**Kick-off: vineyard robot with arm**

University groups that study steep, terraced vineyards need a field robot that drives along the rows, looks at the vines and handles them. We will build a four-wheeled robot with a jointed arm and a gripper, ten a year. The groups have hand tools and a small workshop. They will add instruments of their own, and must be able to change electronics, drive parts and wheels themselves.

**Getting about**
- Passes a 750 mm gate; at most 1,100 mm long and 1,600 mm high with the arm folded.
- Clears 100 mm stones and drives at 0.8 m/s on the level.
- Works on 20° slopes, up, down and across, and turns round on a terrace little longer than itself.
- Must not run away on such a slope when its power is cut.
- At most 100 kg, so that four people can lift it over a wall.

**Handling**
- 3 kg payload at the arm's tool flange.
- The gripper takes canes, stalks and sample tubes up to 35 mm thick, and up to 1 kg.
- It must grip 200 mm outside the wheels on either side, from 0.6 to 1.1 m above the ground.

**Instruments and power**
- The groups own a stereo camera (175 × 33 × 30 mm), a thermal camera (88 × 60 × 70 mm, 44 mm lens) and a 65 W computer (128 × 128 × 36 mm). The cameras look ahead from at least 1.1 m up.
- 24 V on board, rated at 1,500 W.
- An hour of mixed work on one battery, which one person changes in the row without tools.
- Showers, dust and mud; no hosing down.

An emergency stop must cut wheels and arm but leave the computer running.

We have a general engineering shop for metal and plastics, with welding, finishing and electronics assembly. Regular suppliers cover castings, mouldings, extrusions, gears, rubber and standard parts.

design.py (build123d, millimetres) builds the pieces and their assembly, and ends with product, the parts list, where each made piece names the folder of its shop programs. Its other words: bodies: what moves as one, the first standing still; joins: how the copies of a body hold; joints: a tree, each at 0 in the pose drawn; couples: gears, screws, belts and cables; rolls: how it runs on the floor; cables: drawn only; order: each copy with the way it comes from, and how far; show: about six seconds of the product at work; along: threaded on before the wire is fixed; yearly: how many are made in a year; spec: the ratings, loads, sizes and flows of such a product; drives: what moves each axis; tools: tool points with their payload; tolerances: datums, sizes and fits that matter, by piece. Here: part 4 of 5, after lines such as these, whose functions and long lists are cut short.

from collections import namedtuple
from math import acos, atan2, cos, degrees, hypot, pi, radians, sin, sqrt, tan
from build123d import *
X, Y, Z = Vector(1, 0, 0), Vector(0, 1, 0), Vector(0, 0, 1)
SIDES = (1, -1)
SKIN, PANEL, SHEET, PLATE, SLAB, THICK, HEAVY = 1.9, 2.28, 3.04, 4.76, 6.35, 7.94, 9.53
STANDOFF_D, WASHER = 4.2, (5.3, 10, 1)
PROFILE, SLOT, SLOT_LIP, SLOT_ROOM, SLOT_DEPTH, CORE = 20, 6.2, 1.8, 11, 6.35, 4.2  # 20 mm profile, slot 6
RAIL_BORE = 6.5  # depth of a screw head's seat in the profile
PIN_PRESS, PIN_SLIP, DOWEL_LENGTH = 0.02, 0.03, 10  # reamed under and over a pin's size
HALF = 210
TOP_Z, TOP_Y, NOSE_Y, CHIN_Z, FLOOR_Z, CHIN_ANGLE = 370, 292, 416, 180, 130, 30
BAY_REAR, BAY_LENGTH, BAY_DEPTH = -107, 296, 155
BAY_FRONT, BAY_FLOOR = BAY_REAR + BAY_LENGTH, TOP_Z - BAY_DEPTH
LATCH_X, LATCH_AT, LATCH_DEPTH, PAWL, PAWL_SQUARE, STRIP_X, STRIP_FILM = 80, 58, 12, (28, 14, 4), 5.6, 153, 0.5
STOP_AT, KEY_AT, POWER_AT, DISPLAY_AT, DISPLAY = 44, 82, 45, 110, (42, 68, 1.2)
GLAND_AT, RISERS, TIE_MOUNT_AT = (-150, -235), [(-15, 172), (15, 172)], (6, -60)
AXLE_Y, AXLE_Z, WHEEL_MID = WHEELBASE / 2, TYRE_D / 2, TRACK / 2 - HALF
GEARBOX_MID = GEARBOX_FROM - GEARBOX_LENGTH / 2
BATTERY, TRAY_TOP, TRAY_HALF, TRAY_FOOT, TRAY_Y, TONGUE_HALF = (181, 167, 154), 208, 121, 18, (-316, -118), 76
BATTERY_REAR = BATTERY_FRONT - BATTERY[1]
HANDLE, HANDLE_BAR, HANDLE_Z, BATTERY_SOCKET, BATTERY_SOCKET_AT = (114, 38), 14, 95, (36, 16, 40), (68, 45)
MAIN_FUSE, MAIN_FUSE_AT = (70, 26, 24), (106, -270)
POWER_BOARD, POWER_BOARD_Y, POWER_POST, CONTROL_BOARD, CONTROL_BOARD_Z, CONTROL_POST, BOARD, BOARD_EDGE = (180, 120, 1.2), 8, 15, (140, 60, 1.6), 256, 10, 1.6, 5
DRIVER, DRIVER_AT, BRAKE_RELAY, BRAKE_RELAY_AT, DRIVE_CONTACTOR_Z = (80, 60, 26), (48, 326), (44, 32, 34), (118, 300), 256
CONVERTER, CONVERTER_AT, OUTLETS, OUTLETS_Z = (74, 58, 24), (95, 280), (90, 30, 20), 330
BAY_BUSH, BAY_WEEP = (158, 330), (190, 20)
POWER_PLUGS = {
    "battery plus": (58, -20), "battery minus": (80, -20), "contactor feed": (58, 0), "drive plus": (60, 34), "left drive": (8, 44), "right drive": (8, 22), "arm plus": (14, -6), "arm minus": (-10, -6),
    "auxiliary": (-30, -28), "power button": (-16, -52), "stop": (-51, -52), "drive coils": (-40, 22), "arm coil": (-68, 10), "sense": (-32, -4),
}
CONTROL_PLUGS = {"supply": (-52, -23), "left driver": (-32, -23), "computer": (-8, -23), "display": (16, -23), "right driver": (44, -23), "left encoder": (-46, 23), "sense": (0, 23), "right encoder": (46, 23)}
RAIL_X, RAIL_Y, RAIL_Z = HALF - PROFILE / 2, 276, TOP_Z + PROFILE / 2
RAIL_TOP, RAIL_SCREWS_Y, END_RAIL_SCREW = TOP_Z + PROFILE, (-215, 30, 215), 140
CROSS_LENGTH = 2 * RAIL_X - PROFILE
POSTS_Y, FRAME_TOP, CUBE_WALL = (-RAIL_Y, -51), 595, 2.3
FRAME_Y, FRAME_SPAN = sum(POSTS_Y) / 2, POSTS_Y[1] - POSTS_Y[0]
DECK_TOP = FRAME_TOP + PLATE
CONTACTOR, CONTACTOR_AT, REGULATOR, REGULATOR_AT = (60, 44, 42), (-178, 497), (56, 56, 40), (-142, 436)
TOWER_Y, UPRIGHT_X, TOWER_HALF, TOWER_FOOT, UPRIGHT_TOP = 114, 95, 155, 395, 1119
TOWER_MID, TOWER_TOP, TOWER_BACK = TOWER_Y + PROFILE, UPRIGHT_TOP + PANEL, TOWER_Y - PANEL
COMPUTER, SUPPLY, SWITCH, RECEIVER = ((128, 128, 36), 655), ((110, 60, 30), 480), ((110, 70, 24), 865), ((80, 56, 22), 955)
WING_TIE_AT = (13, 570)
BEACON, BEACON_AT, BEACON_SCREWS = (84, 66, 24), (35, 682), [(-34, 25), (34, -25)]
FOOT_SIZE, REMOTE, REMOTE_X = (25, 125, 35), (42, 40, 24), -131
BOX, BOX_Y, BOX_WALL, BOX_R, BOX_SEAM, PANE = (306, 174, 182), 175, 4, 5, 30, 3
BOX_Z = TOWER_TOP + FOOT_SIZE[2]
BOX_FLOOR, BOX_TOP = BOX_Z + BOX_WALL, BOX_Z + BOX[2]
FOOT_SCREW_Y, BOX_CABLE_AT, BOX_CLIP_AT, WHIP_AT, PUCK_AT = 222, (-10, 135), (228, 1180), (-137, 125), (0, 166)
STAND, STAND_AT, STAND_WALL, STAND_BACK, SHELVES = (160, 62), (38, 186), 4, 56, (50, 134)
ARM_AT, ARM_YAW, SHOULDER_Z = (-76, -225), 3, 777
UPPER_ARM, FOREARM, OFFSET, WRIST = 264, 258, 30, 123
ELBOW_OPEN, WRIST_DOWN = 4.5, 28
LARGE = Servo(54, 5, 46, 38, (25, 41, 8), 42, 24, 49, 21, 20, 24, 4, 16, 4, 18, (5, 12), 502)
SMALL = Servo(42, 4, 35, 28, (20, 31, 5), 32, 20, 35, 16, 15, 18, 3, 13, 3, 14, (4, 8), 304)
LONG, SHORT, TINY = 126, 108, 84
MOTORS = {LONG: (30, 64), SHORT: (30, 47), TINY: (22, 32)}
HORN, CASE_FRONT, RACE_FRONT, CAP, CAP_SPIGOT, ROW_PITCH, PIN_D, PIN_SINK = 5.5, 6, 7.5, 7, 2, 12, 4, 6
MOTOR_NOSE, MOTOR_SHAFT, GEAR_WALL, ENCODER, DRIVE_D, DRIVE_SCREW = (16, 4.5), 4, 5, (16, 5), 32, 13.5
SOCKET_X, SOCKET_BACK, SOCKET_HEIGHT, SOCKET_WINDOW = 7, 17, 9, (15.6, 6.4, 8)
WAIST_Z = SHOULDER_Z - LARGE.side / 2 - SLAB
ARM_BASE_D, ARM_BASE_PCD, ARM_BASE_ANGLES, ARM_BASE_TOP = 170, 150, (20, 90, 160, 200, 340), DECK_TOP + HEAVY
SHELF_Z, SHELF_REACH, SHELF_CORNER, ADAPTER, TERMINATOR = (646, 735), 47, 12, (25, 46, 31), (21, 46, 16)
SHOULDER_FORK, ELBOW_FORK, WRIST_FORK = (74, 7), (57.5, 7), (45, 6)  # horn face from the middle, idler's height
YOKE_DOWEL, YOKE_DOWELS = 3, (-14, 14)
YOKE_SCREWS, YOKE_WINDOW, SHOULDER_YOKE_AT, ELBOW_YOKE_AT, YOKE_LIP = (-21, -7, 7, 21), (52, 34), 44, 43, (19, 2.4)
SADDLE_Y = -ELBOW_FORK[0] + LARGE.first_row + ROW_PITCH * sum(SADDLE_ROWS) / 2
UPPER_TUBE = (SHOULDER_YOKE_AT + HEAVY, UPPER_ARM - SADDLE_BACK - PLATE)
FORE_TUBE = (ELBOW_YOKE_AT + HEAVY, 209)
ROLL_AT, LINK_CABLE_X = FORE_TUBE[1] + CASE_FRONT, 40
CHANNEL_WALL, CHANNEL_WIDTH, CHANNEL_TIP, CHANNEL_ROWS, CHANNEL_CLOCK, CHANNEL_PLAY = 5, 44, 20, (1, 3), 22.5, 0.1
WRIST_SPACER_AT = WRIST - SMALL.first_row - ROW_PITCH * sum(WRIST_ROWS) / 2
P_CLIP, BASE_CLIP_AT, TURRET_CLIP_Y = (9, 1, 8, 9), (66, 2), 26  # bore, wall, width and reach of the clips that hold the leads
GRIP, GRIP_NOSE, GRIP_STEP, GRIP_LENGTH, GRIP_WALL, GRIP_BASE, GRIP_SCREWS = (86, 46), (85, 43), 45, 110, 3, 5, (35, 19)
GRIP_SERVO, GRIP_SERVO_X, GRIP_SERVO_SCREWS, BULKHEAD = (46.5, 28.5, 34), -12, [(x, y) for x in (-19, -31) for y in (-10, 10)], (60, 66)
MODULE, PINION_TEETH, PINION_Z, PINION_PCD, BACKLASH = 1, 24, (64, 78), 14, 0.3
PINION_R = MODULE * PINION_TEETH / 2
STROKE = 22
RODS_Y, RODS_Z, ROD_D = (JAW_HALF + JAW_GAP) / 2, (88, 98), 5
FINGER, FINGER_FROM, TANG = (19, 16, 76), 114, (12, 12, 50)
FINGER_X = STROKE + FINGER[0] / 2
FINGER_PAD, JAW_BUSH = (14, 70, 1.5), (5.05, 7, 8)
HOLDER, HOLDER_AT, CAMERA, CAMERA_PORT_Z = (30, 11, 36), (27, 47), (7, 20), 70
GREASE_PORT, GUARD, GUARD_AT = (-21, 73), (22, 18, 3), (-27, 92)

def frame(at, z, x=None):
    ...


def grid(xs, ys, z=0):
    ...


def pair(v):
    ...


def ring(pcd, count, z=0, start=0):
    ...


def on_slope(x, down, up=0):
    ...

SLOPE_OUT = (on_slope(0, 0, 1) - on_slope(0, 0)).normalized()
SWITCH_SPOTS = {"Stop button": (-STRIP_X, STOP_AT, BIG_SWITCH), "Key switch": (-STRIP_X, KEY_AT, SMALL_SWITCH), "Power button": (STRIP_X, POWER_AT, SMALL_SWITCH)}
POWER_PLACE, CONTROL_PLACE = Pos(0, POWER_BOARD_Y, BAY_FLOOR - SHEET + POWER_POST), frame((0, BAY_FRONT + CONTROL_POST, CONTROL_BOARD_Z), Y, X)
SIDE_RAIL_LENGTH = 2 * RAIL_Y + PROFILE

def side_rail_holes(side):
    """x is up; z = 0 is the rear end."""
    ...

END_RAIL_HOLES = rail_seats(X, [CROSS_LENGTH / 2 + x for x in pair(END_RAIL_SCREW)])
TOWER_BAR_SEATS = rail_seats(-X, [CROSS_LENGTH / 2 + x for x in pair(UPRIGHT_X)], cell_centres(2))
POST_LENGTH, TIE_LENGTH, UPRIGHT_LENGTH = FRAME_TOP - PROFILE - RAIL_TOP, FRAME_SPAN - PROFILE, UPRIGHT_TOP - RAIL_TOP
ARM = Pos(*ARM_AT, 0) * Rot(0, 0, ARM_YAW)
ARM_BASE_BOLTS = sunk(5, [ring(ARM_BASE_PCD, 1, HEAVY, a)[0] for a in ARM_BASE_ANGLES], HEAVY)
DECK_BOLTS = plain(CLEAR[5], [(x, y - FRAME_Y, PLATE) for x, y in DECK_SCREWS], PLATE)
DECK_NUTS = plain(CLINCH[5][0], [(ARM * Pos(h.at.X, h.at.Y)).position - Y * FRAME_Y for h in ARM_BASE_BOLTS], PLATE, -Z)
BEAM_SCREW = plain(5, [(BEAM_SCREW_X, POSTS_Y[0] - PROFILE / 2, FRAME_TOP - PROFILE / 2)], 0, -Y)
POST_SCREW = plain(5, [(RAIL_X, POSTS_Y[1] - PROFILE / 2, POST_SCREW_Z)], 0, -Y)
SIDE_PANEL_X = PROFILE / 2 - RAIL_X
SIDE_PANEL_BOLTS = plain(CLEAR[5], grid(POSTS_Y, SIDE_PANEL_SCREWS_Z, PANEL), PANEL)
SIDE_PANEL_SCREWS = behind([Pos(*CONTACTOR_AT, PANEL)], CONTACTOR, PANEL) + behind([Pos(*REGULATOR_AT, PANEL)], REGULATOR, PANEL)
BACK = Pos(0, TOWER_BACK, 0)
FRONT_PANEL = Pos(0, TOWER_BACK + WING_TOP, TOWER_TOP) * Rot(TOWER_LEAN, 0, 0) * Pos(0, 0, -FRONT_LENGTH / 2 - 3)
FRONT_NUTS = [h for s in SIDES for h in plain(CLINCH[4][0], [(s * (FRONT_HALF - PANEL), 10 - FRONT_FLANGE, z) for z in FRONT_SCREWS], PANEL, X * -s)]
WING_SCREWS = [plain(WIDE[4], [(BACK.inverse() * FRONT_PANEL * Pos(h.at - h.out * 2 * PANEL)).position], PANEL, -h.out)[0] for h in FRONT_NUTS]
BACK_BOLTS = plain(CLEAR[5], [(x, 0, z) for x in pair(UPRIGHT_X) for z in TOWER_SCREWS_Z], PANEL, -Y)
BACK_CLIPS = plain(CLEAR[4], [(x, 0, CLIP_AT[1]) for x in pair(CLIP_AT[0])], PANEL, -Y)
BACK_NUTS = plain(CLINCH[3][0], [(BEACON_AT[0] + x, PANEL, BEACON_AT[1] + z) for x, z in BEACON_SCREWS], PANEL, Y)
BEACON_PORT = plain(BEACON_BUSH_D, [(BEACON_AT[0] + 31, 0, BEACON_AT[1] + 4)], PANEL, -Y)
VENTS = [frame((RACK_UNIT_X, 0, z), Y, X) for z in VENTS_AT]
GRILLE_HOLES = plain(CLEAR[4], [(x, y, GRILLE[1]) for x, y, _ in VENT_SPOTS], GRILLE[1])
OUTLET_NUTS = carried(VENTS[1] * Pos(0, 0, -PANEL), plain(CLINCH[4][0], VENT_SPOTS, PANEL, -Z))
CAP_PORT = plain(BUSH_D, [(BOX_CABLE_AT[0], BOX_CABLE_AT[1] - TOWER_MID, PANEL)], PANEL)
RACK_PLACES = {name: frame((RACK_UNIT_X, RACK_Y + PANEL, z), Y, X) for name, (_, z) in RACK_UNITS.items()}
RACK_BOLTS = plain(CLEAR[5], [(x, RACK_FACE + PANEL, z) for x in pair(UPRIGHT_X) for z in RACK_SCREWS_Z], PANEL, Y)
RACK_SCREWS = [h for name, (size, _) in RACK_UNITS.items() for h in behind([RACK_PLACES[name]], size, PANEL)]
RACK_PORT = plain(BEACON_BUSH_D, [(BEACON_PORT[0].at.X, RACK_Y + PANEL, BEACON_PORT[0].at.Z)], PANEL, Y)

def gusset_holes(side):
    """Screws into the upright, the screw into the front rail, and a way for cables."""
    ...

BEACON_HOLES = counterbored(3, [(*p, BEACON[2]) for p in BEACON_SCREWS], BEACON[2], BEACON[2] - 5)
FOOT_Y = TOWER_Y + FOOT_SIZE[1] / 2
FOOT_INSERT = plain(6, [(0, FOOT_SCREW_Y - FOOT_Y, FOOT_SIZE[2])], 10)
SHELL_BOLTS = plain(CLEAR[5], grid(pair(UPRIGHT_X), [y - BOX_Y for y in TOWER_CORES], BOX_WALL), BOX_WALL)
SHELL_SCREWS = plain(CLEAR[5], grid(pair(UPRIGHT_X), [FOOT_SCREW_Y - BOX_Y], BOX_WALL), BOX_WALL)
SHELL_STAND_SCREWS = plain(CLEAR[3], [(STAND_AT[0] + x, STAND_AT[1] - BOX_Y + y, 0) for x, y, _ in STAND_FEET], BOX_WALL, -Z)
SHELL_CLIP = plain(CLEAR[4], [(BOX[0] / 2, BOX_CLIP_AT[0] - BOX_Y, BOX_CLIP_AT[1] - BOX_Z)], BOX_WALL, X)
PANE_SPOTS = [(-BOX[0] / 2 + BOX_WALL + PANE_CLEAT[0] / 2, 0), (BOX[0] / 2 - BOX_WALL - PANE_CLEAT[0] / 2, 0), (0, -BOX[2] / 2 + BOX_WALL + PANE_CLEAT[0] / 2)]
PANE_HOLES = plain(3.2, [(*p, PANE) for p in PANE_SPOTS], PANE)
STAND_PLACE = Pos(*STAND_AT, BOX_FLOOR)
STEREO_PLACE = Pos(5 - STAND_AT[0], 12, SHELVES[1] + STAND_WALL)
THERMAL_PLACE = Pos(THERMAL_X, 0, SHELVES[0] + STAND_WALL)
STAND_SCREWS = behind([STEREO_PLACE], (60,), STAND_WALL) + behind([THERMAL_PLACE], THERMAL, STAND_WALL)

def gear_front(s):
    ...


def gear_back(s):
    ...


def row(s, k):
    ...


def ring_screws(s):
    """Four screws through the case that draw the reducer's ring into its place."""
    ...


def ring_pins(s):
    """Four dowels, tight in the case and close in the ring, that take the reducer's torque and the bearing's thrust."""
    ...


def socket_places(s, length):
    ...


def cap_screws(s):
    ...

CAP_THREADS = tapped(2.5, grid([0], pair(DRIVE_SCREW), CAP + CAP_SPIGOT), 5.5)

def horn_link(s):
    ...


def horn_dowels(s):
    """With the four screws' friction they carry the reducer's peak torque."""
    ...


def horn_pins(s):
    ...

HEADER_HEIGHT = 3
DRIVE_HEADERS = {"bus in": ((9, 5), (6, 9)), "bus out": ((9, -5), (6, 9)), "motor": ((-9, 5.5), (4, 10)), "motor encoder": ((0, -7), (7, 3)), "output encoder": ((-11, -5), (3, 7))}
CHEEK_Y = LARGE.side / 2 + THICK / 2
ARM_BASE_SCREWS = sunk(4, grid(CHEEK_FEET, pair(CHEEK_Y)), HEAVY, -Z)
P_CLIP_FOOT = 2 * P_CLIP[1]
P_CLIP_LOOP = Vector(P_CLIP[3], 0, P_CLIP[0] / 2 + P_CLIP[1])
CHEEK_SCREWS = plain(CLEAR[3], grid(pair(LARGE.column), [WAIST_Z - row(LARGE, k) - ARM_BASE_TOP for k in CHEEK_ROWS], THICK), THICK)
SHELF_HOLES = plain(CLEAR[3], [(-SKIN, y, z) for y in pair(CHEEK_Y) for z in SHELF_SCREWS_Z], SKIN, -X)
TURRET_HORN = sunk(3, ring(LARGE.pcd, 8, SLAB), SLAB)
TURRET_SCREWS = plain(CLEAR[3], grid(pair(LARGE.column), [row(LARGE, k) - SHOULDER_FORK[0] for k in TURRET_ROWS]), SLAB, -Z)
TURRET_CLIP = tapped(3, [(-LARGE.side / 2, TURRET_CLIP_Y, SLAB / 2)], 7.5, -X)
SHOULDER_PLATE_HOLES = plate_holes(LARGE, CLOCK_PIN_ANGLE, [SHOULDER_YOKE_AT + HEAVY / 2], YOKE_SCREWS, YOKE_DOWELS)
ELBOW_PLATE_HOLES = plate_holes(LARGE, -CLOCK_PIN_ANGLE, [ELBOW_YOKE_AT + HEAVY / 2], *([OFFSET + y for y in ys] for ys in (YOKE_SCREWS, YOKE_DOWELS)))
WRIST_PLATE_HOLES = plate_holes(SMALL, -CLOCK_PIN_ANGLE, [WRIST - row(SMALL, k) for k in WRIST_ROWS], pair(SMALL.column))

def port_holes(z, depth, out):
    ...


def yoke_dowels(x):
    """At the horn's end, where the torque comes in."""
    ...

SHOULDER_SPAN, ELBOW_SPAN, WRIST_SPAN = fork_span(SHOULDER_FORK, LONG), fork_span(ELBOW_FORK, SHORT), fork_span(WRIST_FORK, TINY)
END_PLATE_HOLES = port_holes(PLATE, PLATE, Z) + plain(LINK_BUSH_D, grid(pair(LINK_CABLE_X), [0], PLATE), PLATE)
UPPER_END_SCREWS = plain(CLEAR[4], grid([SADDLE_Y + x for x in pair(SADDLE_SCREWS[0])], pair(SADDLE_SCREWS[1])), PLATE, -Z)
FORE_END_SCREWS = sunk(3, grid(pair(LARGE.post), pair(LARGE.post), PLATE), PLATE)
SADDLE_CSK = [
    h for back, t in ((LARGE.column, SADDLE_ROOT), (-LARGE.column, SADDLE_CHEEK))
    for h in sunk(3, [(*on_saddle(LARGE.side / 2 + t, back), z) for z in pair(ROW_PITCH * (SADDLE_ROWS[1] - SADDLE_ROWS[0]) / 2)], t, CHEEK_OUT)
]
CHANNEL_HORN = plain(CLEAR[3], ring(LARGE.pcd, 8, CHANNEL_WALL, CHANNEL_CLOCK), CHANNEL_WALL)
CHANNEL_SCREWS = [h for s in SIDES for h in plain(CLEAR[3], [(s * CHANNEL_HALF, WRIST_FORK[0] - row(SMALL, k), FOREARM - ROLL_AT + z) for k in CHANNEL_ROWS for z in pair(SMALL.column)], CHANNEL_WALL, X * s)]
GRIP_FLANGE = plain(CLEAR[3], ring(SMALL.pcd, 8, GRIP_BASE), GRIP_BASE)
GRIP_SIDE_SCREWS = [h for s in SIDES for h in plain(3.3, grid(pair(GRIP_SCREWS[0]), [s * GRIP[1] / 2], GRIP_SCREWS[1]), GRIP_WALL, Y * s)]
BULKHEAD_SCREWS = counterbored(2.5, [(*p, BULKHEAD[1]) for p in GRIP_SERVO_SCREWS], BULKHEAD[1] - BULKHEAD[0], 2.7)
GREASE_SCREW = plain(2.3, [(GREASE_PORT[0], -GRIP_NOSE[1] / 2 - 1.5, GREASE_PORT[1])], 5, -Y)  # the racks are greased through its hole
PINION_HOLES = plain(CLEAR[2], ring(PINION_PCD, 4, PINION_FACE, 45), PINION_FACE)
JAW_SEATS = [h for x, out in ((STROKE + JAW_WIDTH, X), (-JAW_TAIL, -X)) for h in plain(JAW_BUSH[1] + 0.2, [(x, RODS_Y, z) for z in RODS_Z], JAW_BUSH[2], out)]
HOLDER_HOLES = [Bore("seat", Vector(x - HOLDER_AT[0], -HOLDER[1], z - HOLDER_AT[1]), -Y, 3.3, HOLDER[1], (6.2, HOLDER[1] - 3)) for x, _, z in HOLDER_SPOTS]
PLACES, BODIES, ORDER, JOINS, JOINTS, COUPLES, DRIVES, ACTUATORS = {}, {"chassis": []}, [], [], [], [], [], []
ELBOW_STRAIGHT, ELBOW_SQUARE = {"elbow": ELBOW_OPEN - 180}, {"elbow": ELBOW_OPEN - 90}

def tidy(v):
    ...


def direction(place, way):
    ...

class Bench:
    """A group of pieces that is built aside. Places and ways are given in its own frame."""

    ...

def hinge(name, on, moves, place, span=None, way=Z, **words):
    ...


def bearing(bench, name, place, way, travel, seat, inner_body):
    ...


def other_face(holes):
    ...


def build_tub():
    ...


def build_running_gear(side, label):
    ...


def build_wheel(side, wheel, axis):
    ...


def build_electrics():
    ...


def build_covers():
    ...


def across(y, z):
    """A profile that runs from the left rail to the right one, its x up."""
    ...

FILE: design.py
def build_frame():
    rails = Bench("rails")
    bar = across(TOWER_MID, RAIL_Z)
    rails.put("Tower bar", bar)
    for x in pair(UPRIGHT_X):
        rails.put("Upright", Pos(x, TOWER_MID, RAIL_TOP), Z, 20)
    rails.fill("Cap screw M5x25", TOWER_BAR_SEATS, bar, -RAIL_BORE)
    places = {s: frame((s * RAIL_X, -SIDE_RAIL_LENGTH / 2, RAIL_Z), Y, Z) for s in SIDES}
    for s, name in zip(SIDES, ("Right rail", "Left rail")):
        rails.put(name, places[s], X * s, 20)
        rails.fill("Cap screw M5x25", side_rail_holes(s)[2][:2], places[s], -RAIL_BORE)
        for y in POSTS_Y:
            rails.put("Post", Pos(s * RAIL_X, y, RAIL_TOP), Z, 20)
        rails.fill("Cap screw M5x25", side_rail_holes(s)[1], places[s], -RAIL_BORE)
    robot.take(rails, Z, 60)
    for s in SIDES:
        robot.fill("Cap screw M5x25", side_rail_holes(s)[0], places[s], -RAIL_BORE)
    front = Bench("front rail")
    front.put("End rail", across(RAIL_Y, RAIL_Z))
    front.slot_nuts([gusset_holes(s)[1][0] for s in SIDES], Pos(), -SHEET, X, CROSS_LENGTH)
    robot.take(front, Y, 30)
    robot.put("End rail", across(-RAIL_Y, RAIL_Z), -Y, 30)
    for s in SIDES:
        robot.fill("Cap screw M5x25", side_rail_holes(s)[2][2:], places[s], -RAIL_BORE)
        robot.fill("Cap screw M5x20", END_RAIL_HOLES, across(s * RAIL_Y, RAIL_Z), -RAIL_BORE)
    panel = Bench("side panel", frame((SIDE_PANEL_X, 0, 0), X, Y))
    panel.put("Side panel")
    panel.put("Contactor", Pos(*CONTACTOR_AT, PANEL), Z, 10)
    panel.put("Arm regulator", Pos(*REGULATOR_AT, PANEL), Z, 10)
    panel.fill("Black screw M4x8", SIDE_PANEL_SCREWS)
    robot.slot_nuts(SIDE_PANEL_BOLTS, panel.place, -PANEL, Z, POST_LENGTH)
    robot.slot_nuts(POST_SCREW, Pos(), 0, Z, POST_LENGTH)
    robot.take(panel, Z, 200)
    robot.fill("Black screw M5x8", SIDE_PANEL_BOLTS, panel.place)
    top, level, deck = Bench("deck frame"), FRAME_TOP - PROFILE / 2, Pos(0, FRAME_Y, FRAME_TOP)
    cubes = []
    for end, y in zip((-1, 1), POSTS_Y):
        beam = Bench(f"deck beam {(end + 3) // 2}")
        beam.put("Deck beam", across(y, level))
        beam.slot_nuts([h for h in DECK_BOLTS if h.at.Y * end > 0], deck, -PLATE, X, CROSS_LENGTH)
        if end < 0:
            beam.slot_nuts(BEAM_SCREW, Pos(), 0, X, CROSS_LENGTH)
        for s in SIDES:
            cubes.append((Vector(s * RAIL_X, y, level), Y * end))
            beam.put("Corner cube", frame(cubes[-1][0], Z, X * s if s == end else Y * end), X * s, 15)
            beam.put("Button screw M5x12", frame(cubes[-1][0] + X * s * (CUBE_WALL - PROFILE / 2), X * s), X * s, 32)
        top.take(beam, *((Y, 30) if end > 0 else ()))
        if end < 0:
            for s in SIDES:
                top.put("Deck tie", frame((s * RAIL_X, y + PROFILE / 2, level), Y, Z), Y, 20)
        for at, way in cubes[-2:]:
            top.put("Button screw M5x12", frame(at + way * (CUBE_WALL - PROFILE / 2), way), way, 32)
    robot.take(top, Z, 20)
    for at, _ in cubes:
        robot.put("Button screw M5x12", Pos(at + Z * (CUBE_WALL - PROFILE / 2)), Z, 32)
    plate = Bench("deck", deck)
    sheet = plate.put("Deck")
    plate.fill("Clinch nut M5", DECK_NUTS, join=(sheet, "press"))
    robot.take(plate, Z, 20)
    robot.fill("Button screw M5x10", DECK_BOLTS, deck)
    robot.fill("Washer M5", BEAM_SCREW + POST_SCREW)
    robot.fill("Button screw M5x6", BEAM_SCREW + POST_SCREW, lift=WASHER[2])


def build_tower():
    for s, name in zip(SIDES, ("Right gusset", "Left gusset")):
        upright, foot, port = gusset_holes(s)
        robot.slot_nuts(upright, Pos(), -SHEET, Z, UPRIGHT_LENGTH)
        gusset = robot.put(name, Pos(), Y + Z, 30)
        robot.fill("Button screw M5x8", upright + foot)
        if s < 0:
            robot.fill("Cable bush", port, join=(gusset, "press"))
    rack = Bench("inner plate")
    plate = rack.put("Inner plate")
    rack.fill("Beacon bush", RACK_PORT, join=(plate, "press"))
    for name, place in RACK_PLACES.items():
        rack.put(name, place, Y, 40)
    rack.fill("Button screw M4x8", RACK_SCREWS)
    robot.slot_nuts(RACK_BOLTS, Pos(), -PANEL, Z, UPRIGHT_LENGTH)
    robot.slot_nuts(BACK_BOLTS, BACK, -PANEL, Z, UPRIGHT_LENGTH)
    robot.take(rack, Y, 60)
    robot.fill("Button screw M5x8", RACK_BOLTS)
    back = Bench("tower back", BACK)
    sheet = back.put("Tower back")
    back.fill("Clinch nut M3", BACK_NUTS, join=(sheet, "press"))
    back.fill("Beacon bush", BEACON_PORT, join=(sheet, "press"))
    for h in BACK_CLIPS:
        back.put("Cable clip", frame(h.at + Y * PANEL, Y, X), Y, 10)
    back.fill("Button screw M4x8", BACK_CLIPS)
    back.put("Tie mount", frame((TOWER_HALF, *WING_TIE_AT), X, Y), X, 10, join=(sheet, "glue"))
    beacon = frame((BEACON_AT[0], 0, BEACON_AT[1]), -Y, X)
    back.put("Ranging beacon", beacon * Pos(0, 4, 0), -Y, 10, join=(sheet, "glue"))
    back.put("Beacon housing", beacon, -Y, 30)
    back.fill("Cap screw M3x10", BEACON_HOLES, beacon, 5 - BEACON[2])
    robot.take(back, -Y, 100)
    robot.fill("Button screw M5x8", BACK_BOLTS, BACK)
    front = Bench("tower front", FRONT_PANEL)
    sheet = front.put("Tower front")
    front.fill("Clinch nut M4", FRONT_NUTS + OUTLET_NUTS, join=(sheet, "press"))
    front.put("Fan", VENTS[0] * Pos(0, 0, -PANEL), -Y, 20)
    for vent in VENTS:
        front.put("Grille", vent, Y, 20)
        front.fill("Black screw M4x20" if vent is VENTS[0] else "Black screw M4x16", GRILLE_HOLES, vent)
    robot.take(front, Y, 60)
    robot.fill("Black screw M4x8", WING_SCREWS, BACK)
    top = Pos(0, TOWER_MID, UPRIGHT_TOP)
    cap = robot.put("Tower cap", top, Z, 10)
    robot.fill("Cable bush", CAP_PORT, top, join=(cap, "press"))
    robot.put("Gamepad receiver", top * Pos(REMOTE_X, 0, PANEL), Z, 10, join=(cap, "glue"))
    box = Bench("sensor box", Pos(0, BOX_Y, BOX_Z))
    shell = box.put("Box shell")
    for s in SIDES:
        foot = Bench(f"box foot {(3 - s) // 2}", Pos(s * UPRIGHT_X, FOOT_Y, TOWER_TOP))
        block = foot.put("Box foot")
        foot.fill("Insert M5x8", FOOT_INSERT, join=(block, "press"))  # it is melted in
        box.take(foot, -Z, 10)
    box.fill("Button screw M5x10", SHELL_SCREWS)
    build_box_inside(box, shell)
    robot.take(box, Z, 20)
    robot.fill("Washer M5", SHELL_BOLTS, box.place)
    robot.fill("Cap screw M5x50", SHELL_BOLTS, box.place, WASHER[2])
    for s, name in zip(SIDES, ("Front pane", "Rear pane")):
        pane = box.place * frame((0, s * (BOX[1] / 2 - PANE), BOX[2] / 2), Y * s, X * -s)
        robot.put(name, pane, Y * s, 10)
        robot.fill("Tapping screw 2.9x9.5", PANE_HOLES, pane)


def build_box_inside(box, shell):
    whip, puck = (Pos(x, y - BOX_Y, BOX[2]) for x, y in (WHIP_AT, PUCK_AT))
    box.put("Whip antenna", whip * Pos(0, 0, -BOX_WALL), path=[[0, 0, -106], [0, -80, 0]])
    box.put("Antenna nut", whip, Z, 105)
    box.put("Satellite antenna", puck, Z, 12)
    box.put("Antenna nut", puck * Pos(0, 0, -BOX_WALL) * Rot(180, 0, 0), -Z, 8)
    box.put("Cable clip", frame(SHELL_CLIP[0].at - X * BOX_WALL, -X, Z), -X, 10)
    box.fill("Button screw M4x10", SHELL_CLIP)
    stand = Bench("sensor stand", STAND_PLACE)
    body = stand.put("Sensor stand")
    stand.put("Stereo camera", STEREO_PLACE, Z, 10)
    stand.fill("Button screw M4x10", STAND_SCREWS[:2])
    stand.put("Thermal camera", THERMAL_PLACE, Y, 70)
    stand.fill("Button screw M4x10", STAND_SCREWS[2:])
    stand.put("Inertial unit", Pos(-1, -12, STAND_WALL), -Y, 50, join=(body, "glue"))
    stand.put("Radio", Pos(56, -12, STAND_WALL), -Y, 50, join=(body, "glue"))
    stand.put("Camera interface", frame((-STAND[0] / 2, -16, 100), -X, Y), -X, 10, join=(body, "glue"))
    box.take(stand, -Y, 160)
    box.fill("Tapping screw 2.9x13", SHELL_STAND_SCREWS)
    for s in SIDES:
        pane = frame((0, s * (BOX[1] / 2 - PANE), BOX[2] / 2), Y * s, X * -s)
        for x, y in PANE_SPOTS:
            box.put("Pane cleat", pane * Pos(x, y) * Rot(0, 0, 0 if x else 90), Y * s, 20, join=(shell, "glue"))


def build_actuator(name, length, place, on, moves, span, rating, clock=0, **words):
    """One joint's module. The horn is pressed in while the case is empty, with the anvil behind the bearing's inner ring; the rest comes from the back."""
    s, size = (SMALL, "Small") if length == TINY else (LARGE, "Large")
    kind, watts, rotor_body = {LONG: "Long", SHORT: "Short", TINY: "Small"}[length], {LONG: 200, SHORT: 100, TINY: 20}[length], name + " rotor"
    hinge(name, on, moves, place, span, **words)
    ACTUATORS.append((on, place, s, length))
    hinge(rotor_body, on, rotor_body, place)
    gear, face, spin = Pos(0, 0, -gear_front(s)), Pos(0, 0, -gear_back(s)), Rot(0, 0, clock)
    drive = Bench(name + " drive", place, on)
    motor = [drive.copy(f"Stator {watts} W", face), drive.copy(f"Rotor {watts} W", face, rotor_body)]
    drive.step(motor)
    drive.put("Encoder", face * Pos(0, 0, -MOTORS[length][1]), -Z, 8, join=(motor[0], "press"))  # it comes on the motor, held on its hub
    cam, output = drive.copy(f"{size} reducer cam", face * Pos(0, 0, GEAR_WALL + 0.5), rotor_body), drive.copy(f"{size} reducer output", gear * spin, moves)
    drive.step([drive.copy(f"{size} reducer ring", gear), cam, output], Z, 15)
    JOINS.append([cam, motor[1], "glue"])  # retaining compound; the shaft's flat carries the torque
    COUPLES.append({"follows": rotor_body, "drive": name, "ratio": -s.ratio, "between": [cam, output], "unit": True})
    DRIVES.append({"joint": name, "by": motor, "rated": rating[0], "peak": rating[1], "speed": 180, "brake": False})
    cap = Bench(name + " cap", place * Pos(0, 0, -length), on)
    cap.put(f"{size} cap")
    cap.put("Servo drive", Pos(0, 0, CAP + CAP_SPIGOT), Z, 10)
    cap.fill("Cap screw M2.5x6", CAP_THREADS, lift=BOARD)
    unit = Bench(name, place, on)
    case = unit.put(f"{kind} case")
    race = bearing(unit, f"{size} output bearing", gear, -Z, length, case, moves)  # its outer ring is pressed in with retaining compound
    horn = Bench(name + " horn", place * spin, moves)
    disc = horn.put(f"{size} horn", join=(race, "press"))
    horn.put("Centre pin", Pos(0, 0, -PIN_SINK), Z, 10, join=(disc, "press"))
    horn.fill(f"Dowel {s.dowel}", other_face(horn_dowels(s)), lift=-DOWEL_LENGTH / 2, join=(disc, "press"))
    horn.fill(f"Clock pin {s.dowel}", horn_pins(s), lift=PLATE - DOWEL_LENGTH, join=(disc, "press"))
    unit.take(horn, Z, 24)
    unit.take(drive, -Z, length)
    unit.fill("Sunk screw M3x10" if s is LARGE else "Sunk screw M3x8", ring_screws(s))
    unit.fill("Dowel {}x{}".format(*s.ring_pin), ring_pins(s), lift=-s.ring_pin[1], join=(case, "press"))
    unit.fill("Cap screw M4x16" if s is LARGE else "Cap screw M3x14", horn_link(s), spin, -s.link_m - 0.5, body=moves)
    for seat in socket_places(s, length):
        unit.put("Bus socket", seat, X, 8, join=(case, "glue"))
    unit.take(cap, -Z, 15)
    unit.fill("Cap screw M3x8", cap_screws(s), Pos(0, 0, -length), -3.5)
    return unit


def fit_idler(bench, name, size, span, on, moves, clock=0):
    """Its bearing is pressed on first, by the inner ring; both then slide into the greased seat of the cap, where the side plate keeps them."""
    high = {"Large": ELBOW_FORK, "Small": WRIST_FORK}[size][1]
    idler = Bench(name + " idler", AXES[name] * Pos(0, 0, span[0] - span[1]) * Rot(0, 0, clock), moves)
    hub = idler.put(f"{size} idler")
    idler.put("Centre pin", Rot(180, 0, 0) * Pos(0, 0, -PIN_SINK), -Z, 10, join=(hub, "press"))
    rings = [idler.copy("Idler bearing outer ring", Pos(0, 0, high), on), idler.copy("Idler bearing inner ring", Pos(0, 0, high))]
    idler.step(rings, Z, 8)
    JOINS.append([rings[1], hub, "press"])
    bench.take(idler, direction(AXES[name], -Z), 10)


def fit_yoke(bench, piece, place, horn_x):
    yoke = bench.put(piece, place, direction(place, -Z), 10)
    bench.fill("Cap screw M4x20", port_holes(0, HEAVY, -Z), place)
    bench.fill(f"Dowel {YOKE_DOWEL}", yoke_dowels(horn_x), place, PLATE - DOWEL_LENGTH, join=(yoke, "press"))


def fit_plates(bench, piece, holes, place, span, body, horn_screw, link_screw):
    """The two side plates of a pitch joint; the horn is at the span's first end."""
    for y, count in zip(span, (1, 2)):
        side = 1 if y > 0 else -1
        plate = place * frame((0, y + PLATE * (side > 0), 0), -Y, X)
        outside = holes if side < 0 else other_face(holes)
        bench.put(piece, plate, direction(place, Y * side), 15, body)
        bench.fill(horn_screw if count == 1 else "Cap screw M3x10", outside[:8:count], plate, body=body)
        bench.fill(link_screw, outside[8:12], plate, body=body)


SHOULDER = ARM * Pos(0, 0, SHOULDER_Z)
ELBOW = SHOULDER * Pos(UPPER_ARM, 0, OFFSET)
FORE = ELBOW * Rot(0, 0, 180) * Rot(0, -ELBOW_OPEN, 0)
WRIST_CENTRE = FORE * Pos(FOREARM, 0, OFFSET)
WRIST_LINK = WRIST_CENTRE * Rot(0, WRIST_DOWN, 0)
AXES = {
    "waist": ARM * Pos(0, 0, WAIST_Z),
    "shoulder": SHOULDER * frame((0, -SHOULDER_FORK[0], 0), -Y, -X),
    "elbow": ELBOW * frame((0, -ELBOW_FORK[0], 0), -Y, X + Z),
    "forearm roll": FORE * frame((ROLL_AT, 0, OFFSET), X, Y),
    "wrist pitch": WRIST_CENTRE * frame((0, WRIST_FORK[0], 0), Y, -X),
    "tool roll": WRIST_LINK * frame((WRIST, 0, 0), X, Z),
}
FLANGE, ELBOW_CLOCK = AXES["tool roll"], -ELBOW_OPEN - 45


def section_at(place, x, z=0):
    return place * frame((x, 0, z), X, Y)


def on_case(axis, s, face, column, k):
    """The place of a clip on one of the tapped holes in an actuator's side; its loop lies toward the middle of that side."""
    return AXES[axis] * frame((column * s.column, face * s.side / 2, -row(s, k)), Y * face, X * -column)


CLIPS = {
    "foot": ARM * frame((*BASE_CLIP_AT, ARM_BASE_TOP), Z, Y),
    "waist": AXES["waist"] * frame(TURRET_CLIP[0].at, -X, Z),
    "shoulder": on_case("shoulder", LARGE, -1, 1, 6),
    "elbow": on_case("elbow", LARGE, 1, 1, 4),
    "camera": on_case("tool roll", SMALL, -1, 1, 1),
    "hand": on_case("tool roll", SMALL, 1, 1, 1),
}


def fit_clips(bench, body, *names):
    """They take the leads' pull off the sockets."""
    for place in (CLIPS[name] for name in names):
        bench.put("P clip", place, direction(place, Z), 10, body)
        bench.put("Cap screw M3x8", place * Pos(0, 0, P_CLIP_FOOT), direction(place, Z), 9, body)

def build_arm():
    arm = Bench("arm")
    way = direction
    arm.take(build_actuator("waist", LONG, AXES["waist"], "chassis", "turret", [-180, 180], (44, 70)))
    arm.put("Turret plate", AXES["waist"], Z, 10, "turret")
    arm.fill("Sunk screw M3x10", TURRET_HORN, AXES["waist"], body="turret")
    arm.take(build_actuator("shoulder", LONG, AXES["shoulder"], "turret", "upper arm", [0, 180], (44, 70), after=ELBOW_STRAIGHT), Z, 20)
    arm.fill("Cap screw M3x12", TURRET_SCREWS, AXES["waist"], body="turret")
    fit_clips(arm, "turret", "waist", "shoulder")
    for s, screw, holes in zip(SIDES, ("Cap screw M3x14", "Button screw M3x14"), (other_face(CHEEK_SCREWS), CHEEK_SCREWS)):
        cheek = ARM * frame((0, s * CHEEK_Y + THICK / 2, ARM_BASE_TOP), -Y, X)
        arm.put("Foot cheek", cheek, way(ARM, Y * s), 20)
        arm.fill(screw, holes, cheek)
    arm.put("Arm base", ARM * Pos(0, 0, DECK_TOP), -Z, 20)
    arm.fill("Sunk screw M4x20", ARM_BASE_SCREWS, ARM * Pos(0, 0, DECK_TOP))
    fit_clips(arm, "chassis", "foot")
    web = ARM * Pos(-LARGE.side / 2, 0, 0)
    shelf = arm.put("Shelf", web, way(ARM, -X), 20)
    arm.fill("Cap screw M3x8", SHELF_HOLES, web)
    arm.put("Bus adapter", web * Pos(-SKIN - ADAPTER[0] / 2, -4, 682), way(ARM, -X), 50, join=(shelf, "glue"))
    arm.put("Bus terminator", web * Pos(-SKIN - TERMINATOR[0] / 2, -4, 682 + ADAPTER[2] + 1), way(ARM, -X), 50, join=(shelf, "glue"))

    upper = Bench("upper arm link", body="upper arm")
    end = section_at(SHOULDER, UPPER_TUBE[1])
    saddle = ELBOW * frame((0, SADDLE_Y, 0), -Y, X)
    plate = upper.put("Upper end plate", end)
    upper.fill("Link bush", other_face(END_PLATE_HOLES[4:5]), end, join=(plate, "press"))
    upper.put("Elbow saddle", saddle, way(ARM, X), 10)
    upper.fill("Cap screw M4x12", UPPER_END_SCREWS, end)
    upper.put("Upper tube", section_at(SHOULDER, UPPER_TUBE[0]), way(ARM, -X), 20)
    upper.fill("Black screw M4x16", END_PLATE_HOLES[:4], end)
    fit_yoke(upper, "Shoulder yoke", section_at(SHOULDER, SHOULDER_YOKE_AT), -SHOULDER_FORK[0])
    upper.take(build_actuator("elbow", SHORT, AXES["elbow"], "upper arm", "forearm", [-180 - 45 + ELBOW_OPEN, ELBOW_OPEN], (25, 40), ELBOW_CLOCK), way(ARM, X + Z), 70)
    upper.fill("Sunk screw M3x16", SADDLE_CSK[:2], saddle)
    upper.fill("Sunk screw M3x12", SADDLE_CSK[2:], saddle)
    fit_clips(upper, "upper arm", "elbow")
    arm.take(upper, way(ARM, X), 30)
    fit_idler(arm, "shoulder", "Large", SHOULDER_SPAN, "turret", "upper arm")
    fit_plates(arm, "Shoulder plate", SHOULDER_PLATE_HOLES, SHOULDER, SHOULDER_SPAN, "upper arm", "Button screw M3x10", "Cap screw M3x12")

    fore = Bench("forearm link", body="forearm")
    end = section_at(FORE, FORE_TUBE[1], OFFSET)
    fore.take(build_actuator("forearm roll", SHORT, AXES["forearm roll"], "forearm", "wrist yoke", [-180, 180], (25, 40), clock=CHANNEL_CLOCK, after=ELBOW_SQUARE))
    plate = fore.put("Forearm end plate", end, way(FORE, X), 15)
    fore.fill("Link bush", other_face(END_PLATE_HOLES[5:]), end, join=(plate, "press"))
    fore.fill("Sunk screw M3x10", FORE_END_SCREWS, end)
    fore.put("Forearm tube", section_at(FORE, FORE_TUBE[0], OFFSET), way(FORE, -X), 120)  # the roll actuator's two leads are plugged in first, and hang out of it
    fore.fill("Black screw M4x16", END_PLATE_HOLES[:4], end)
    fit_yoke(fore, "Elbow yoke", section_at(FORE, ELBOW_YOKE_AT, OFFSET), ELBOW_FORK[0])
    channel = FORE * frame((ROLL_AT, 0, OFFSET), X, -Z)
    fore.put("Wrist channel", channel, way(FORE, X), 10, "wrist yoke")
    fore.fill("Cap screw M3x10", CHANNEL_HORN, channel, body="wrist yoke")
    fore.take(build_actuator("wrist pitch", TINY, AXES["wrist pitch"], "wrist yoke", "wrist", [-90 - WRIST_DOWN, 90 - WRIST_DOWN], (5, 9), WRIST_DOWN, after=ELBOW_SQUARE), way(FORE, X), 60)
    fore.fill("Cap screw M3x10", CHANNEL_SCREWS, channel, body="wrist yoke")
    hand = Bench("hand", body="wrist")
    hand.take(build_actuator("tool roll", TINY, FLANGE, "wrist", "gripper", [-180, 180], (5, 9)))
    fit_clips(hand, "wrist", "camera", "hand")
    hand.put("Gripper base", FLANGE, way(FLANGE, Z), 10, "gripper")
    hand.fill("Cap screw M3x10", GRIP_FLANGE, FLANGE, body="gripper")
    hand.take(build_gripper(), way(FLANGE, Z), 30)
    hand.fill("Tapping screw 2.9x9.5", GRIP_SIDE_SCREWS, FLANGE, body="gripper")
    fore.take(hand, way(FLANGE, Z), 20)
    for s in SIDES:
        fore.put("Wrist spacer", WRIST_LINK * frame((WRIST_SPACER_AT, s * SMALL.side / 2, 0), Y * s, X), way(FORE, Y * s), 30, "wrist")
    fit_idler(fore, "wrist pitch", "Small", WRIST_SPAN, "wrist yoke", "wrist", WRIST_DOWN)
    fit_plates(fore, "Wrist plate", WRIST_PLATE_HOLES, WRIST_LINK, [-y for y in WRIST_SPAN], "wrist", "Cap screw M3x10", "Cap screw M3x35")
    arm.take(fore, Z, 80)
    fit_idler(arm, "elbow", "Large", ELBOW_SPAN, "upper arm", "forearm", ELBOW_CLOCK)
    fit_plates(arm, "Elbow plate", ELBOW_PLATE_HOLES, FORE, [-y for y in ELBOW_SPAN], "forearm", "Cap screw M3x10", "Cap screw M3x12")
    robot.take(arm, Z, 20)
    for h in ARM_BASE_BOLTS:
        robot.put("Sunk screw M5x20", ARM * Pos(h.at + Z * DECK_TOP), path=[[0, 0, 25], [500 if h.at.X > -1 else -500, 0, 0]])


def build_gripper():
    grip = Bench("gripper", FLANGE, "gripper")
    housing = grip.put("Gripper housing")
    servo = [grip.copy("Gripper servo", Pos(0, 0, BULKHEAD[0])), grip.copy("Gripper servo horn", Pos(0, 0, BULKHEAD[0]), "pinion")]
    grip.step(servo, -Z, 65)
    grip.fill("Cap screw M2.5x8", BULKHEAD_SCREWS, lift=-2.7)
    pinion = grip.put("Pinion", Pos(0, 0, PINION_Z[0]), Z, 50, "pinion")
    grip.fill("Cap screw M2x20", PINION_HOLES, Pos(0, 0, PINION_Z[0]), body="pinion")
    hinge("grip", "gripper", "pinion", FLANGE * Pos(0, 0, PINION_Z[0]), [0, round(degrees(STROKE / PINION_R), 1)])
    DRIVES.append({"joint": "grip", "by": servo, "rated": 0.7, "peak": 3.3, "speed": 180, "brake": False})
    for turn, body in ((0, "upper finger"), (180, "lower finger")):
        slide = Bench(body + " slide", FLANGE * Rot(0, 0, turn), body)
        jaw = slide.put("Jaw")
        slide.fill("Jaw bush", JAW_SEATS, lift=-JAW_BUSH[2], join=(jaw, "glue"))  # two rods hold them in line until the glue has set
        finger = slide.put("Finger", Pos(FINGER_X, 0, FINGER_FROM), Z, 55, join=(jaw, "glue"))
        slide.put("Finger pad", frame((STROKE + FINGER_PAD[2], 0, FINGER_FROM + FINGER[2] / 2), -X, Y), -X, 10, join=(finger, "glue"))
        grip.take(slide, Z, 50)
        JOINTS.append({"name": body, "type": "slide", "on": "gripper", "moves": body, "at": tidy((FLANGE * Rot(0, 0, turn) * Pos(0, RODS_Y, RODS_Z[0])).position), "axis": tidy(direction(FLANGE * Rot(0, 0, turn), -X)), "range": [0, STROKE]})
        COUPLES.append({"follows": body, "drive": "grip", "ratio": round(radians(PINION_R), 5), "between": [jaw, pinion]})
    for y, z, _ in grid(pair(RODS_Y), RODS_Z):
        grip.put("Guide rod", frame((-GRIP_NOSE[0] / 2, y, z), X), X, 90, join=(housing, "glue"))
    place = Pos(HOLDER_AT[0], -GRIP_NOSE[1] / 2, HOLDER_AT[1])
    holder = grip.put("Camera holder", place, -Y, 10)
    grip.fill("Tapping screw 2.9x9.5", HOLDER_HOLES, place, 3 - HOLDER[1])
    grip.put("Finger camera", place * Pos(0, -HOLDER[1] / 2, CAMERA_PORT_Z + 3 - HOLDER_AT[1]), Z, 20, join=(holder, "glue"))
    grip.fill("Tapping screw 2.9x4.5", GREASE_SCREW)
    grip.put("Jaw guard", frame((GUARD_AT[0], -GRIP_NOSE[1] / 2, GUARD_AT[1]), -Y, X), -Y, 10, join=(housing, "glue"))
    return grip


robot = Bench("robot")
build_tub()
AXLES = [(side, wheel, axis) for side, label in zip(SIDES, ("right", "left")) for wheel, axis, _ in build_running_gear(side, label)]
build_electrics()
TOP_COVER = build_covers()
build_frame()
build_tower()
WHEELS = [build_wheel(*axle) for axle in AXLES]
build_arm()
RED_PLUG, BLUE_PLUG = Pos(-54, -190, TOP_Z) * Rot(0, 0, -50), Pos(-22, -176, TOP_Z) * Rot(0, 0, 40)
robot.put("Red plug", RED_PLUG, path=[[0, 0, 2], [30, -40, 0], [0, 0, 30]], join=(TOP_COVER, "rests"))  # spare outlets, which hang on their leads
robot.put("Blue plug", BLUE_PLUG, Z, 20, join=(TOP_COVER, "rests"))
ORDER += robot.steps


# ================================================================ cables
# Rails
#   24 V battery, 20 Ah, 120 A socket -> 100 A main fuse on the tray -> 16 mm2 leads -> power board in the bay, whose five fuses lie under the lid.
#   24 V control, 3 A fuse: latching power button -> coil of the main relay K1, and -> stop button and key switch in series -> stop rail.
#   Stop rail, 1 A: coil of the arm's contactor; through 22 ohm it charges the drive rail, and once that is up, relay K2 passes it on to the coils of
#   the drive contactor and both brake relays. The controller reads stop rail and drive rail, so it sees a welded contact.
#   24 V drive, 70 A peak: 100 A drive contactor -> a 35 A fuse and 6 mm2 leads for each motor driver.
#   24 V arm, 27 A, 30 A fuse: 50 A contactor -> shunt regulator -> 30 A bus hub -> loom.
#   24 V auxiliary, 15 A fuse: K1 -> outlet block -> 12 V and 5 V converters, tower converter and tower fan.
#   12 V and 5 V, 5 A each: from their converters back to the outlet block's fused outlets; 5 V also to the controller board.
#   19 V, 100 W, from the tower converter: computer and network switch.
# Loads
#   Wheel motors, 14 A rated and 34 A peak: one 40 A driver each, through a brake relay. With stop, key or supply off, the relay takes its motor off
#   the driver and shorts it, which brakes the robot to a creep of some 4 cm/s on 20 degrees. Their encoders and the drivers' PWM inputs: controller board.
#   Arm motors (three phase leads) and their two encoders: the servo drive in each actuator. 24 V (red), 0 V (black) and the RS-485 pair (a lead of its own)
#   run from 30 A socket to socket, 4 mm2 as far as the shoulder and 2.5 mm2 beyond, and on to the gripper's servo. The arm has no brakes: unpowered,
#   each drive shorts its motor, and the arm sinks slowly against its reducers. The regulator's fan runs from its own input.
#   Stop button, key switch, power button: power board. Status display: controller board (5 V), which talks to the computer by RS-232.
#   Gamepad receiver: network switch, powered over its cable.
#   Cameras, inertial unit, radio, beacon, receiver and bus adapter: USB, 5 V, from the computer and the camera interface.
#   Finger camera: the bus adapter's hub port; its lead has a plug at each end, so gripper and arm come off.
# Spiral wrap is drawn as a thick cable round its leads, and leads that are tied together share one line
CABLES = []
RED, SHEATH, GREY, PALE = "#a3202c plastic", "black rubber", "#5c5c5e plastic", "#c9bcbc plastic"


def on(body, place, *points):
    return [(body, (place * Pos(p)).position) for p in points]


def fixed(*points):
    return on("chassis", Pos(), *points)


def cable(d, finish, stops, shift=Vector()):
    """Where it spans a joint, it leaves each link along its run on that link."""
    points = [p + shift for _, p in stops]
    chords = [(b - a).normalized() * (1 if here == there else 0.2) for (here, a), (there, b) in zip(stops, stops[1:])]
    ways = [(a + b).normalized() for a, b in zip([chords[0], *chords], [*chords, chords[-1]])]
    CABLES.append({"d": d, "finish": finish, "through": [[body, tidy(p), tidy(way)] for (body, _), p, way in zip(stops, points, ways)]})


def twin(d, stops, across):
    """A red and a black lead, side by side."""
    for finish, s in zip((RED, SHEATH), SIDES):
        cable(d, finish, stops, across * s * d * 0.52)


def bus(d, stops, across, data=2.2):
    """The arm's supply and its signal pair, side by side."""
    for size, finish, place in ((d, RED, -0.52 * d - data / 2), (d, SHEATH, 0.52 * d - data / 2), (data, SHEATH, 1.04 * d)):
        cable(size, finish, stops, across * place)


def through(name):
    """The two mouths of one of the arm's clips."""
    return [(CLIPS[name] * Pos(P_CLIP_LOOP + Y * y)).position for y in pair(P_CLIP[2] / 2)]


def in_bush(side, wall, u=0, v=0):
    """The way forward through a bush in the bay's rear or front wall."""
    return [(side * BAY_BUSH[0] + u, wall + y, BAY_BUSH[1] + v) for y in pair(11)]


def at_power(name, rise):
    return on("chassis", POWER_PLACE * Pos(*POWER_PLUGS[name], POWER_BOARD[2]), Z * rise, Z * 0)


def at_control(name, rise=18):
    return on("chassis", CONTROL_PLACE * Pos(*CONTROL_PLUGS[name], CONTROL_BOARD[2]), Z * rise, Z * 0)


def coil(x, y, z, r, turns, pitch, start, end):
    """Spare cable, wound about y."""
    angles = range(start, 360 * turns + end + 1, 45)
    return fixed(*[(x + (r - 4 * sin(radians(a / 2.6))) * cos(radians(a)), y + pitch * (a - start) / 360, z + (r + 3 * cos(radians(a / 1.7))) * sin(radians(a))) for a in angles])


def wire_battery():
    (x, z), socket = BATTERY_SOCKET_AT, BATTERY_REAR - BATTERY_SOCKET[1]
    fuse = lambda y: (MAIN_FUSE_AT[0], MAIN_FUSE_AT[1] + y, TRAY_TOP + MAIN_FUSE[2] / 2)
    cable(8, RED, fixed((x + 8, socket, TRAY_TOP + z), (x + 4, socket - 26, TRAY_TOP + z - 2), (86, -356, 238), (106, -344, 223), fuse(-55), fuse(-MAIN_FUSE[0] / 2)))
    cable(8, RED, fixed(fuse(MAIN_FUSE[0] / 2), (108, -220, 223), (118, -195, 245), (140, -155, 305), *in_bush(1, BAY_REAR, -4.2, -2), (138, -60, 312), (80, -34, 284), (60, -16, 262)) + at_power("battery plus", 14))
    cable(8, SHEATH, fixed((x - 8, socket, TRAY_TOP + z), (x - 8, socket - 28, TRAY_TOP + z + 6), (88, -352, 270), (122, -318, 274), (134, -220, 290), (154, -155, 318), *in_bush(1, BAY_REAR, 4.2, -2), (148, -52, 308), (100, -20, 282), (83, -13, 262)) + at_power("battery minus", 14))
    studs = BAY_FRONT - CONTACTOR[2]
    cable(8, RED, at_power("contactor feed", 12)[::-1] + fixed((66, 18, 264), (88, 56, 274), (62, 98, 280), (2, 112, 268), (-14, studs - 12, DRIVE_CONTACTOR_Z), (-14, studs, DRIVE_CONTACTOR_Z)))
    cable(8, RED, fixed((16, studs, DRIVE_CONTACTOR_Z), (18, studs - 20, DRIVE_CONTACTOR_Z), (42, 88, 258), (58, 54, 258)) + at_power("drive plus", 14))


def wire_drives():
    for s, label in zip(SIDES, ("right", "left")):
        motor, driver, relay = s * (HALF + GEARBOX_MID), s * (DRIVER_AT[0] + DRIVER[0] / 2), s * (BRAKE_RELAY_AT[0] + BRAKE_RELAY[0] / 2)
        twin(5, at_power(f"{label} drive", 30)[::-1] + fixed((s * 40, 78, 296), (s * 130, 140, 326), *in_bush(s, BAY_FRONT, 0, 3), (s * 144, 212, 338), (s * 118, 210, 340), (driver, 206, 340)), Z)
        twin(4, fixed((driver, 204, 326), (s * 100, 204, 327), (s * 109, 204, 323), (s * 111, 204, 316)), Y)
        twin(4, fixed((relay, 214, 300), (s * 156, 218, 300), (s * 173, 245, 300), (s * 170, AXLE_Y - 3, 300), (motor + s * 38, AXLE_Y, 300)), Z)
        cable(3, GREY, at_power("drive coils", 22)[::-1] + fixed((s * 30 - 20, 82, 284), (s * 130, 144, 318), *in_bush(s, BAY_FRONT, 0, -7), (s * 146, 208, 324), (s * 133, 207, 323), (s * 130, 207, 316)))
        cable(4, GREY, fixed((motor - s * 22, AXLE_Y, 349), (s * 84, AXLE_Y + 2, 346), (s * 60, AXLE_Y + 2, 300), (s * 46, 245, 245)) + at_control(f"{label} encoder"))
        cable(3, GREY, at_control(f"{label} driver")[::-1] + fixed((s * 32, 236, 290), (s * 26, 231, 304), (s * 24, 218, 306)))
    cable(3, GREY, at_power("drive coils", 18)[::-1] + fixed((-40, 70, 262), (-26, 125, 244), (-24, BAY_FRONT - CONTACTOR[2], 242)))


def wire_base():
    forward = lambda s, u, v: [*in_bush(s, BAY_FRONT, s * u, v), (s * 150, 219, 328), (s * 120, 224, 326), (s * 86, 231, 318), (s * 56, 240, 294)]
    cable(3, GREY, at_power("sense", 24)[::-1] + fixed((-60, 50, 290), (-134, 138, 322), *forward(-1, 6, -3), (-10, 244, 250)) + at_control("sense", 26))
    stop, key, button = (on_slope(x, down, STRIP_FILM - depth) for (x, down, _), depth in zip(SWITCH_SPOTS.values(), (34, 28, 28)))
    cable(3, RED, fixed(stop + X * 5, stop + X * 5 - SLOPE_OUT * 10, (stop + key) / 2 + X * 5 - SLOPE_OUT * 26, key + X * 3 - SLOPE_OUT * 14, key + X * 3))
    loop = [(-166, -250, 296), (-166, -180, 318), *in_bush(-1, BAY_REAR, -3, 6), (-140, -66, 316), (-70, -46, 280)]
    cable(3, SHEATH, fixed(stop, stop - SLOPE_OUT * 14, *loop) + at_power("stop", 20))
    cable(3, SHEATH, fixed(key - X * 3, key - X * 3 - SLOPE_OUT * 14, *loop) + at_power("stop", 20), X * 3)
    lead = fixed(button, button - SLOPE_OUT * 14, (156, -250, 304), (158, -170, 330), *in_bush(1, BAY_REAR, -2.3, 5.5), (130, -64, 326))
    cable(4, SHEATH, lead + fixed((10, -52, 290)) + at_power("power button", 24))
    cable(1.5, SHEATH, lead + fixed((104, -46, 306), (86, -30, 268)) + at_power("battery minus", 14))  # the third core of the button's cable is its lamp's return
    display = on_slope(STRIP_X, DISPLAY_AT, STRIP_FILM)
    cable(4, GREY, fixed(display, display - SLOPE_OUT * 16, (160, -310, 276), (162, -180, 322), *in_bush(1, BAY_REAR, 2.3, 5.5), (172, 40, 320), *forward(1, 6, -3), (22, 236, 282)) + at_control("display"))
    outlet, face = lambda x: [(x, BAY_REAR + OUTLETS[2] + y, OUTLETS_Z) for y in (0, 16)], BAY_REAR + CONVERTER[2]
    cable(6, SHEATH, fixed(*outlet(-30), (-30, -34, 305)) + at_power("auxiliary", 34))
    cable(3, SHEATH, fixed((-110, face, 290), (-110, -60, 290), (-128, 60, 306), (-146, 150, 324), *forward(-1, -6, -3)) + at_control("supply"))
    (power, y), (data, _) = RISERS
    riser = lambda x: [(x, y - 10, 322), (x, y, 350), (x, y, 400)]
    cable(4, GREY, at_control("computer")[::-1] + fixed((12, 240, 286), *forward(1, -6, -3)[::-1], (130, 148, 312), (50, 146, 308), *riser(data), (26, 166, 424), (58, 150, 470), (62, 145, 520), (44, 143, 548), (40, 142, 591)))
    cable(5, SHEATH, fixed(*outlet(30), (10, 60, 322), (-12, 135, 312), *riser(power), (-17, 162, 420), (-20, 144, 432), (-20, 140, SUPPLY[1] - SUPPLY[0][1] / 2)))
    for s in SIDES:
        twin(3, fixed((s * 14, BAY_REAR + OUTLETS[2], OUTLETS_Z), (s * 15, -72, OUTLETS_Z - 1), (s * 45, -56, 304), (s * 72, -68, 276), (s * 74, face, 270)), Z)
        twin(3, fixed((s * 74, face, 296), (s * 72, -70, 299), (s * 58, -64, 318), (s * 42, -73, OUTLETS_Z - 1), outlet(s * 40)[0]), Z)
    feed = fixed((-70, -18, 282), (-136, -56, 312), *in_bush(-1, BAY_REAR, 0, -3)[::-1], (-154, -180, 310), (-151, -224, 318), (*GLAND_AT, 350), (*GLAND_AT, 362), (*GLAND_AT, 392), (*GLAND_AT, 402), (-158, -220, 440), (-165, -200, 460), (-166, -196, CONTACTOR_AT[1] - CONTACTOR[1] / 2))
    cable(9.5, SHEATH, feed)  # its sheath holds the arm's two 4 mm2 cores and the contactor's coil pair
    for d, finish, name, (x, y, z) in ((4, RED, "arm plus", (-10, -2, 274)), (4, SHEATH, "arm minus", (-26, -4, 266)), (3, GREY, "arm coil", (-62, 6, 268))):
        cable(d, finish, at_power(name, 18)[::-1] + fixed((x, y, z)) + feed)


def wire_tower():
    rise = [(66, 142, 1000), (20, 136, 1075), (BOX_CABLE_AT[0] + 4, BOX_CABLE_AT[1], UPRIGHT_TOP - 4), (BOX_CABLE_AT[0] + 4, BOX_CABLE_AT[1], BOX_FLOOR + 4)]
    plug = lambda unit, x, end: [(x, 138, unit[1] + end * (unit[0][1] / 2 + run)) for run in (0, 36)]  # straight for the length of its plug
    twin(3, fixed(*plug(SUPPLY, -30, 1), *plug(COMPUTER, -30, -1)[::-1]), X)
    twin(1.5, fixed((20, 146, 450), (21, 152, 438), (26, 170, 446), (28, 178, 500), (24, 178, 580), (22, 177, 617)), X)
    cable(3, SHEATH, fixed(*plug(SUPPLY, -56, 1), (-78, 140, 585), (-78, 140, 610), (-78, 140, 700), (-78, 140, 730), *plug(SWITCH, -56, -1)[::-1]))
    cable(5, "#3d6fae plastic", fixed(*plug(COMPUTER, -16, 1), *plug(SWITCH, -16, -1)[::-1]))
    cable(4, GREY, fixed(*plug(COMPUTER, 6, 1), (52, 140, 806), (58, 140, 840), (58, 140, 1005), (36, 138, 1038), *plug(RECEIVER, 12, 1)[::-1]))
    cable(2, SHEATH, fixed((BEACON_AT[0] + 23, 106, 686), (63, 107, 686), (BEACON_AT[0] + 31, TOWER_Y, 686), (66, 126, 686), (68, 137, 700), (70, 138, 755), (56, 138, 772), *plug(COMPUTER, 42, 1)[::-1]))
    cable(4, SHEATH, fixed(*plug(COMPUTER, 24, 1), (62, 148, 800), (70, 146, 850), *rise, (2, 124, 1184)) + coil(19, 106, 1246, 45, 2, 5, -90, 135) + fixed((-48, 134, 1268), (-62, 146, 1268), (-64, 155, 1268)))
    cable(3, SHEATH, fixed((REMOTE_X, TOWER_MID, TOWER_TOP), (REMOTE_X, TOWER_MID, 1100), (-118, 156, 1050), (-95, 158.5, 1030), (-76, 152, 1015), (-74, 146, 950), (-74, 148, 800), (-56, 148, 772), *plug(SWITCH, -38, -1)[::-1]))
    puck = (PUCK_AT[0], PUCK_AT[1], BOX_TOP - 9)
    cable(3, SHEATH, fixed(*plug(RECEIVER, -15, 1), *[(x - 9, y, z) for x, y, z in rise[2:]], (-22, 122, 1195)) + coil(-77, 106, 1236, 48, 3, 4, 0, 90) + fixed((-108, 134, 1278), (-98, 152, 1301), (-50, 168, 1305), (-10, 166, 1307), (0, 166, 1318), puck))
    cable(3, SHEATH, fixed((*WHIP_AT, BOX_TOP - BOX_WALL - 64), (WHIP_AT[0], WHIP_AT[1] + 2, 1250)) + coil(-88, 130, 1228, 42, 1, 5, 180, 270) + fixed((-30, 146, 1178), (50, 140, 1176), (88, 146, 1176), (92, 157, 1176)))
    for x, z, end in ((-56, 1250, (37, 157, 1178)), (-74, 1250, (100, 157, 1186)), (-82, 1256, (50, 156, 1244))):
        cable(3, SHEATH, fixed((x, 155, z), (x + 2, 145, z - 2), (x + 30, 138, (z + end[2]) / 2 - 6), (end[0] - 20, 139, end[2] + 2), (end[0] - 2, 147, end[2]), end))
    cable(3, SHEATH, fixed((-76, 155, 1276), (-75, 146, 1279), (-55, 144, 1302), (-38, 162, 1312), (-36, 182, 1312)))


def wire_actuator(body, place, s, length):
    """From both sockets to the servo drive, and from there to the motor and to both encoders."""
    plugs, socket, motor = CAP + CAP_SPIGOT + BOARD + HEADER_HEIGHT - length, SOCKET_BACK - length, -gear_back(s) - MOTORS[length][1]
    core, phase = {LONG: (3, 2.2), SHORT: (2.4, 1.8), TINY: (1.8, 1.2)}[length]
    for y, name in zip(pair(SOCKET_X), ("bus out", "bus in")):
        (u, v), _ = DRIVE_HEADERS[name]
        bus(core, on(body, place, (s.side / 2 - 4, y, socket), (s.side / 2 - 6.5, y, socket - 0.5), (u + 3, v, plugs + 0.3)), direction(place, Z), 1.2)
    (u, v), _ = DRIVE_HEADERS["motor"]
    for k in (-1, 0, 1):
        x, y, _ = ring(MOTORS[length][0] - 3, 1, start=148 - 15 * k)[0]
        cable(phase, SHEATH, on(body, place, (x, y, motor), (u, v + 3 * k, plugs)))
    (u, v), _ = DRIVE_HEADERS["motor encoder"]
    cable(1.5, GREY, on(body, place, (u, v, motor - ENCODER[1]), (u, v, plugs - 1)))
    x, y, _ = ring(s.gear_d - 5, 1, start=200)[0]
    cable(1.5, GREY, on(body, place, (x, y, -gear_back(s)), (x, y, motor + 4), (x, y, motor - 1), (*DRIVE_HEADERS["output encoder"][0], plugs)))
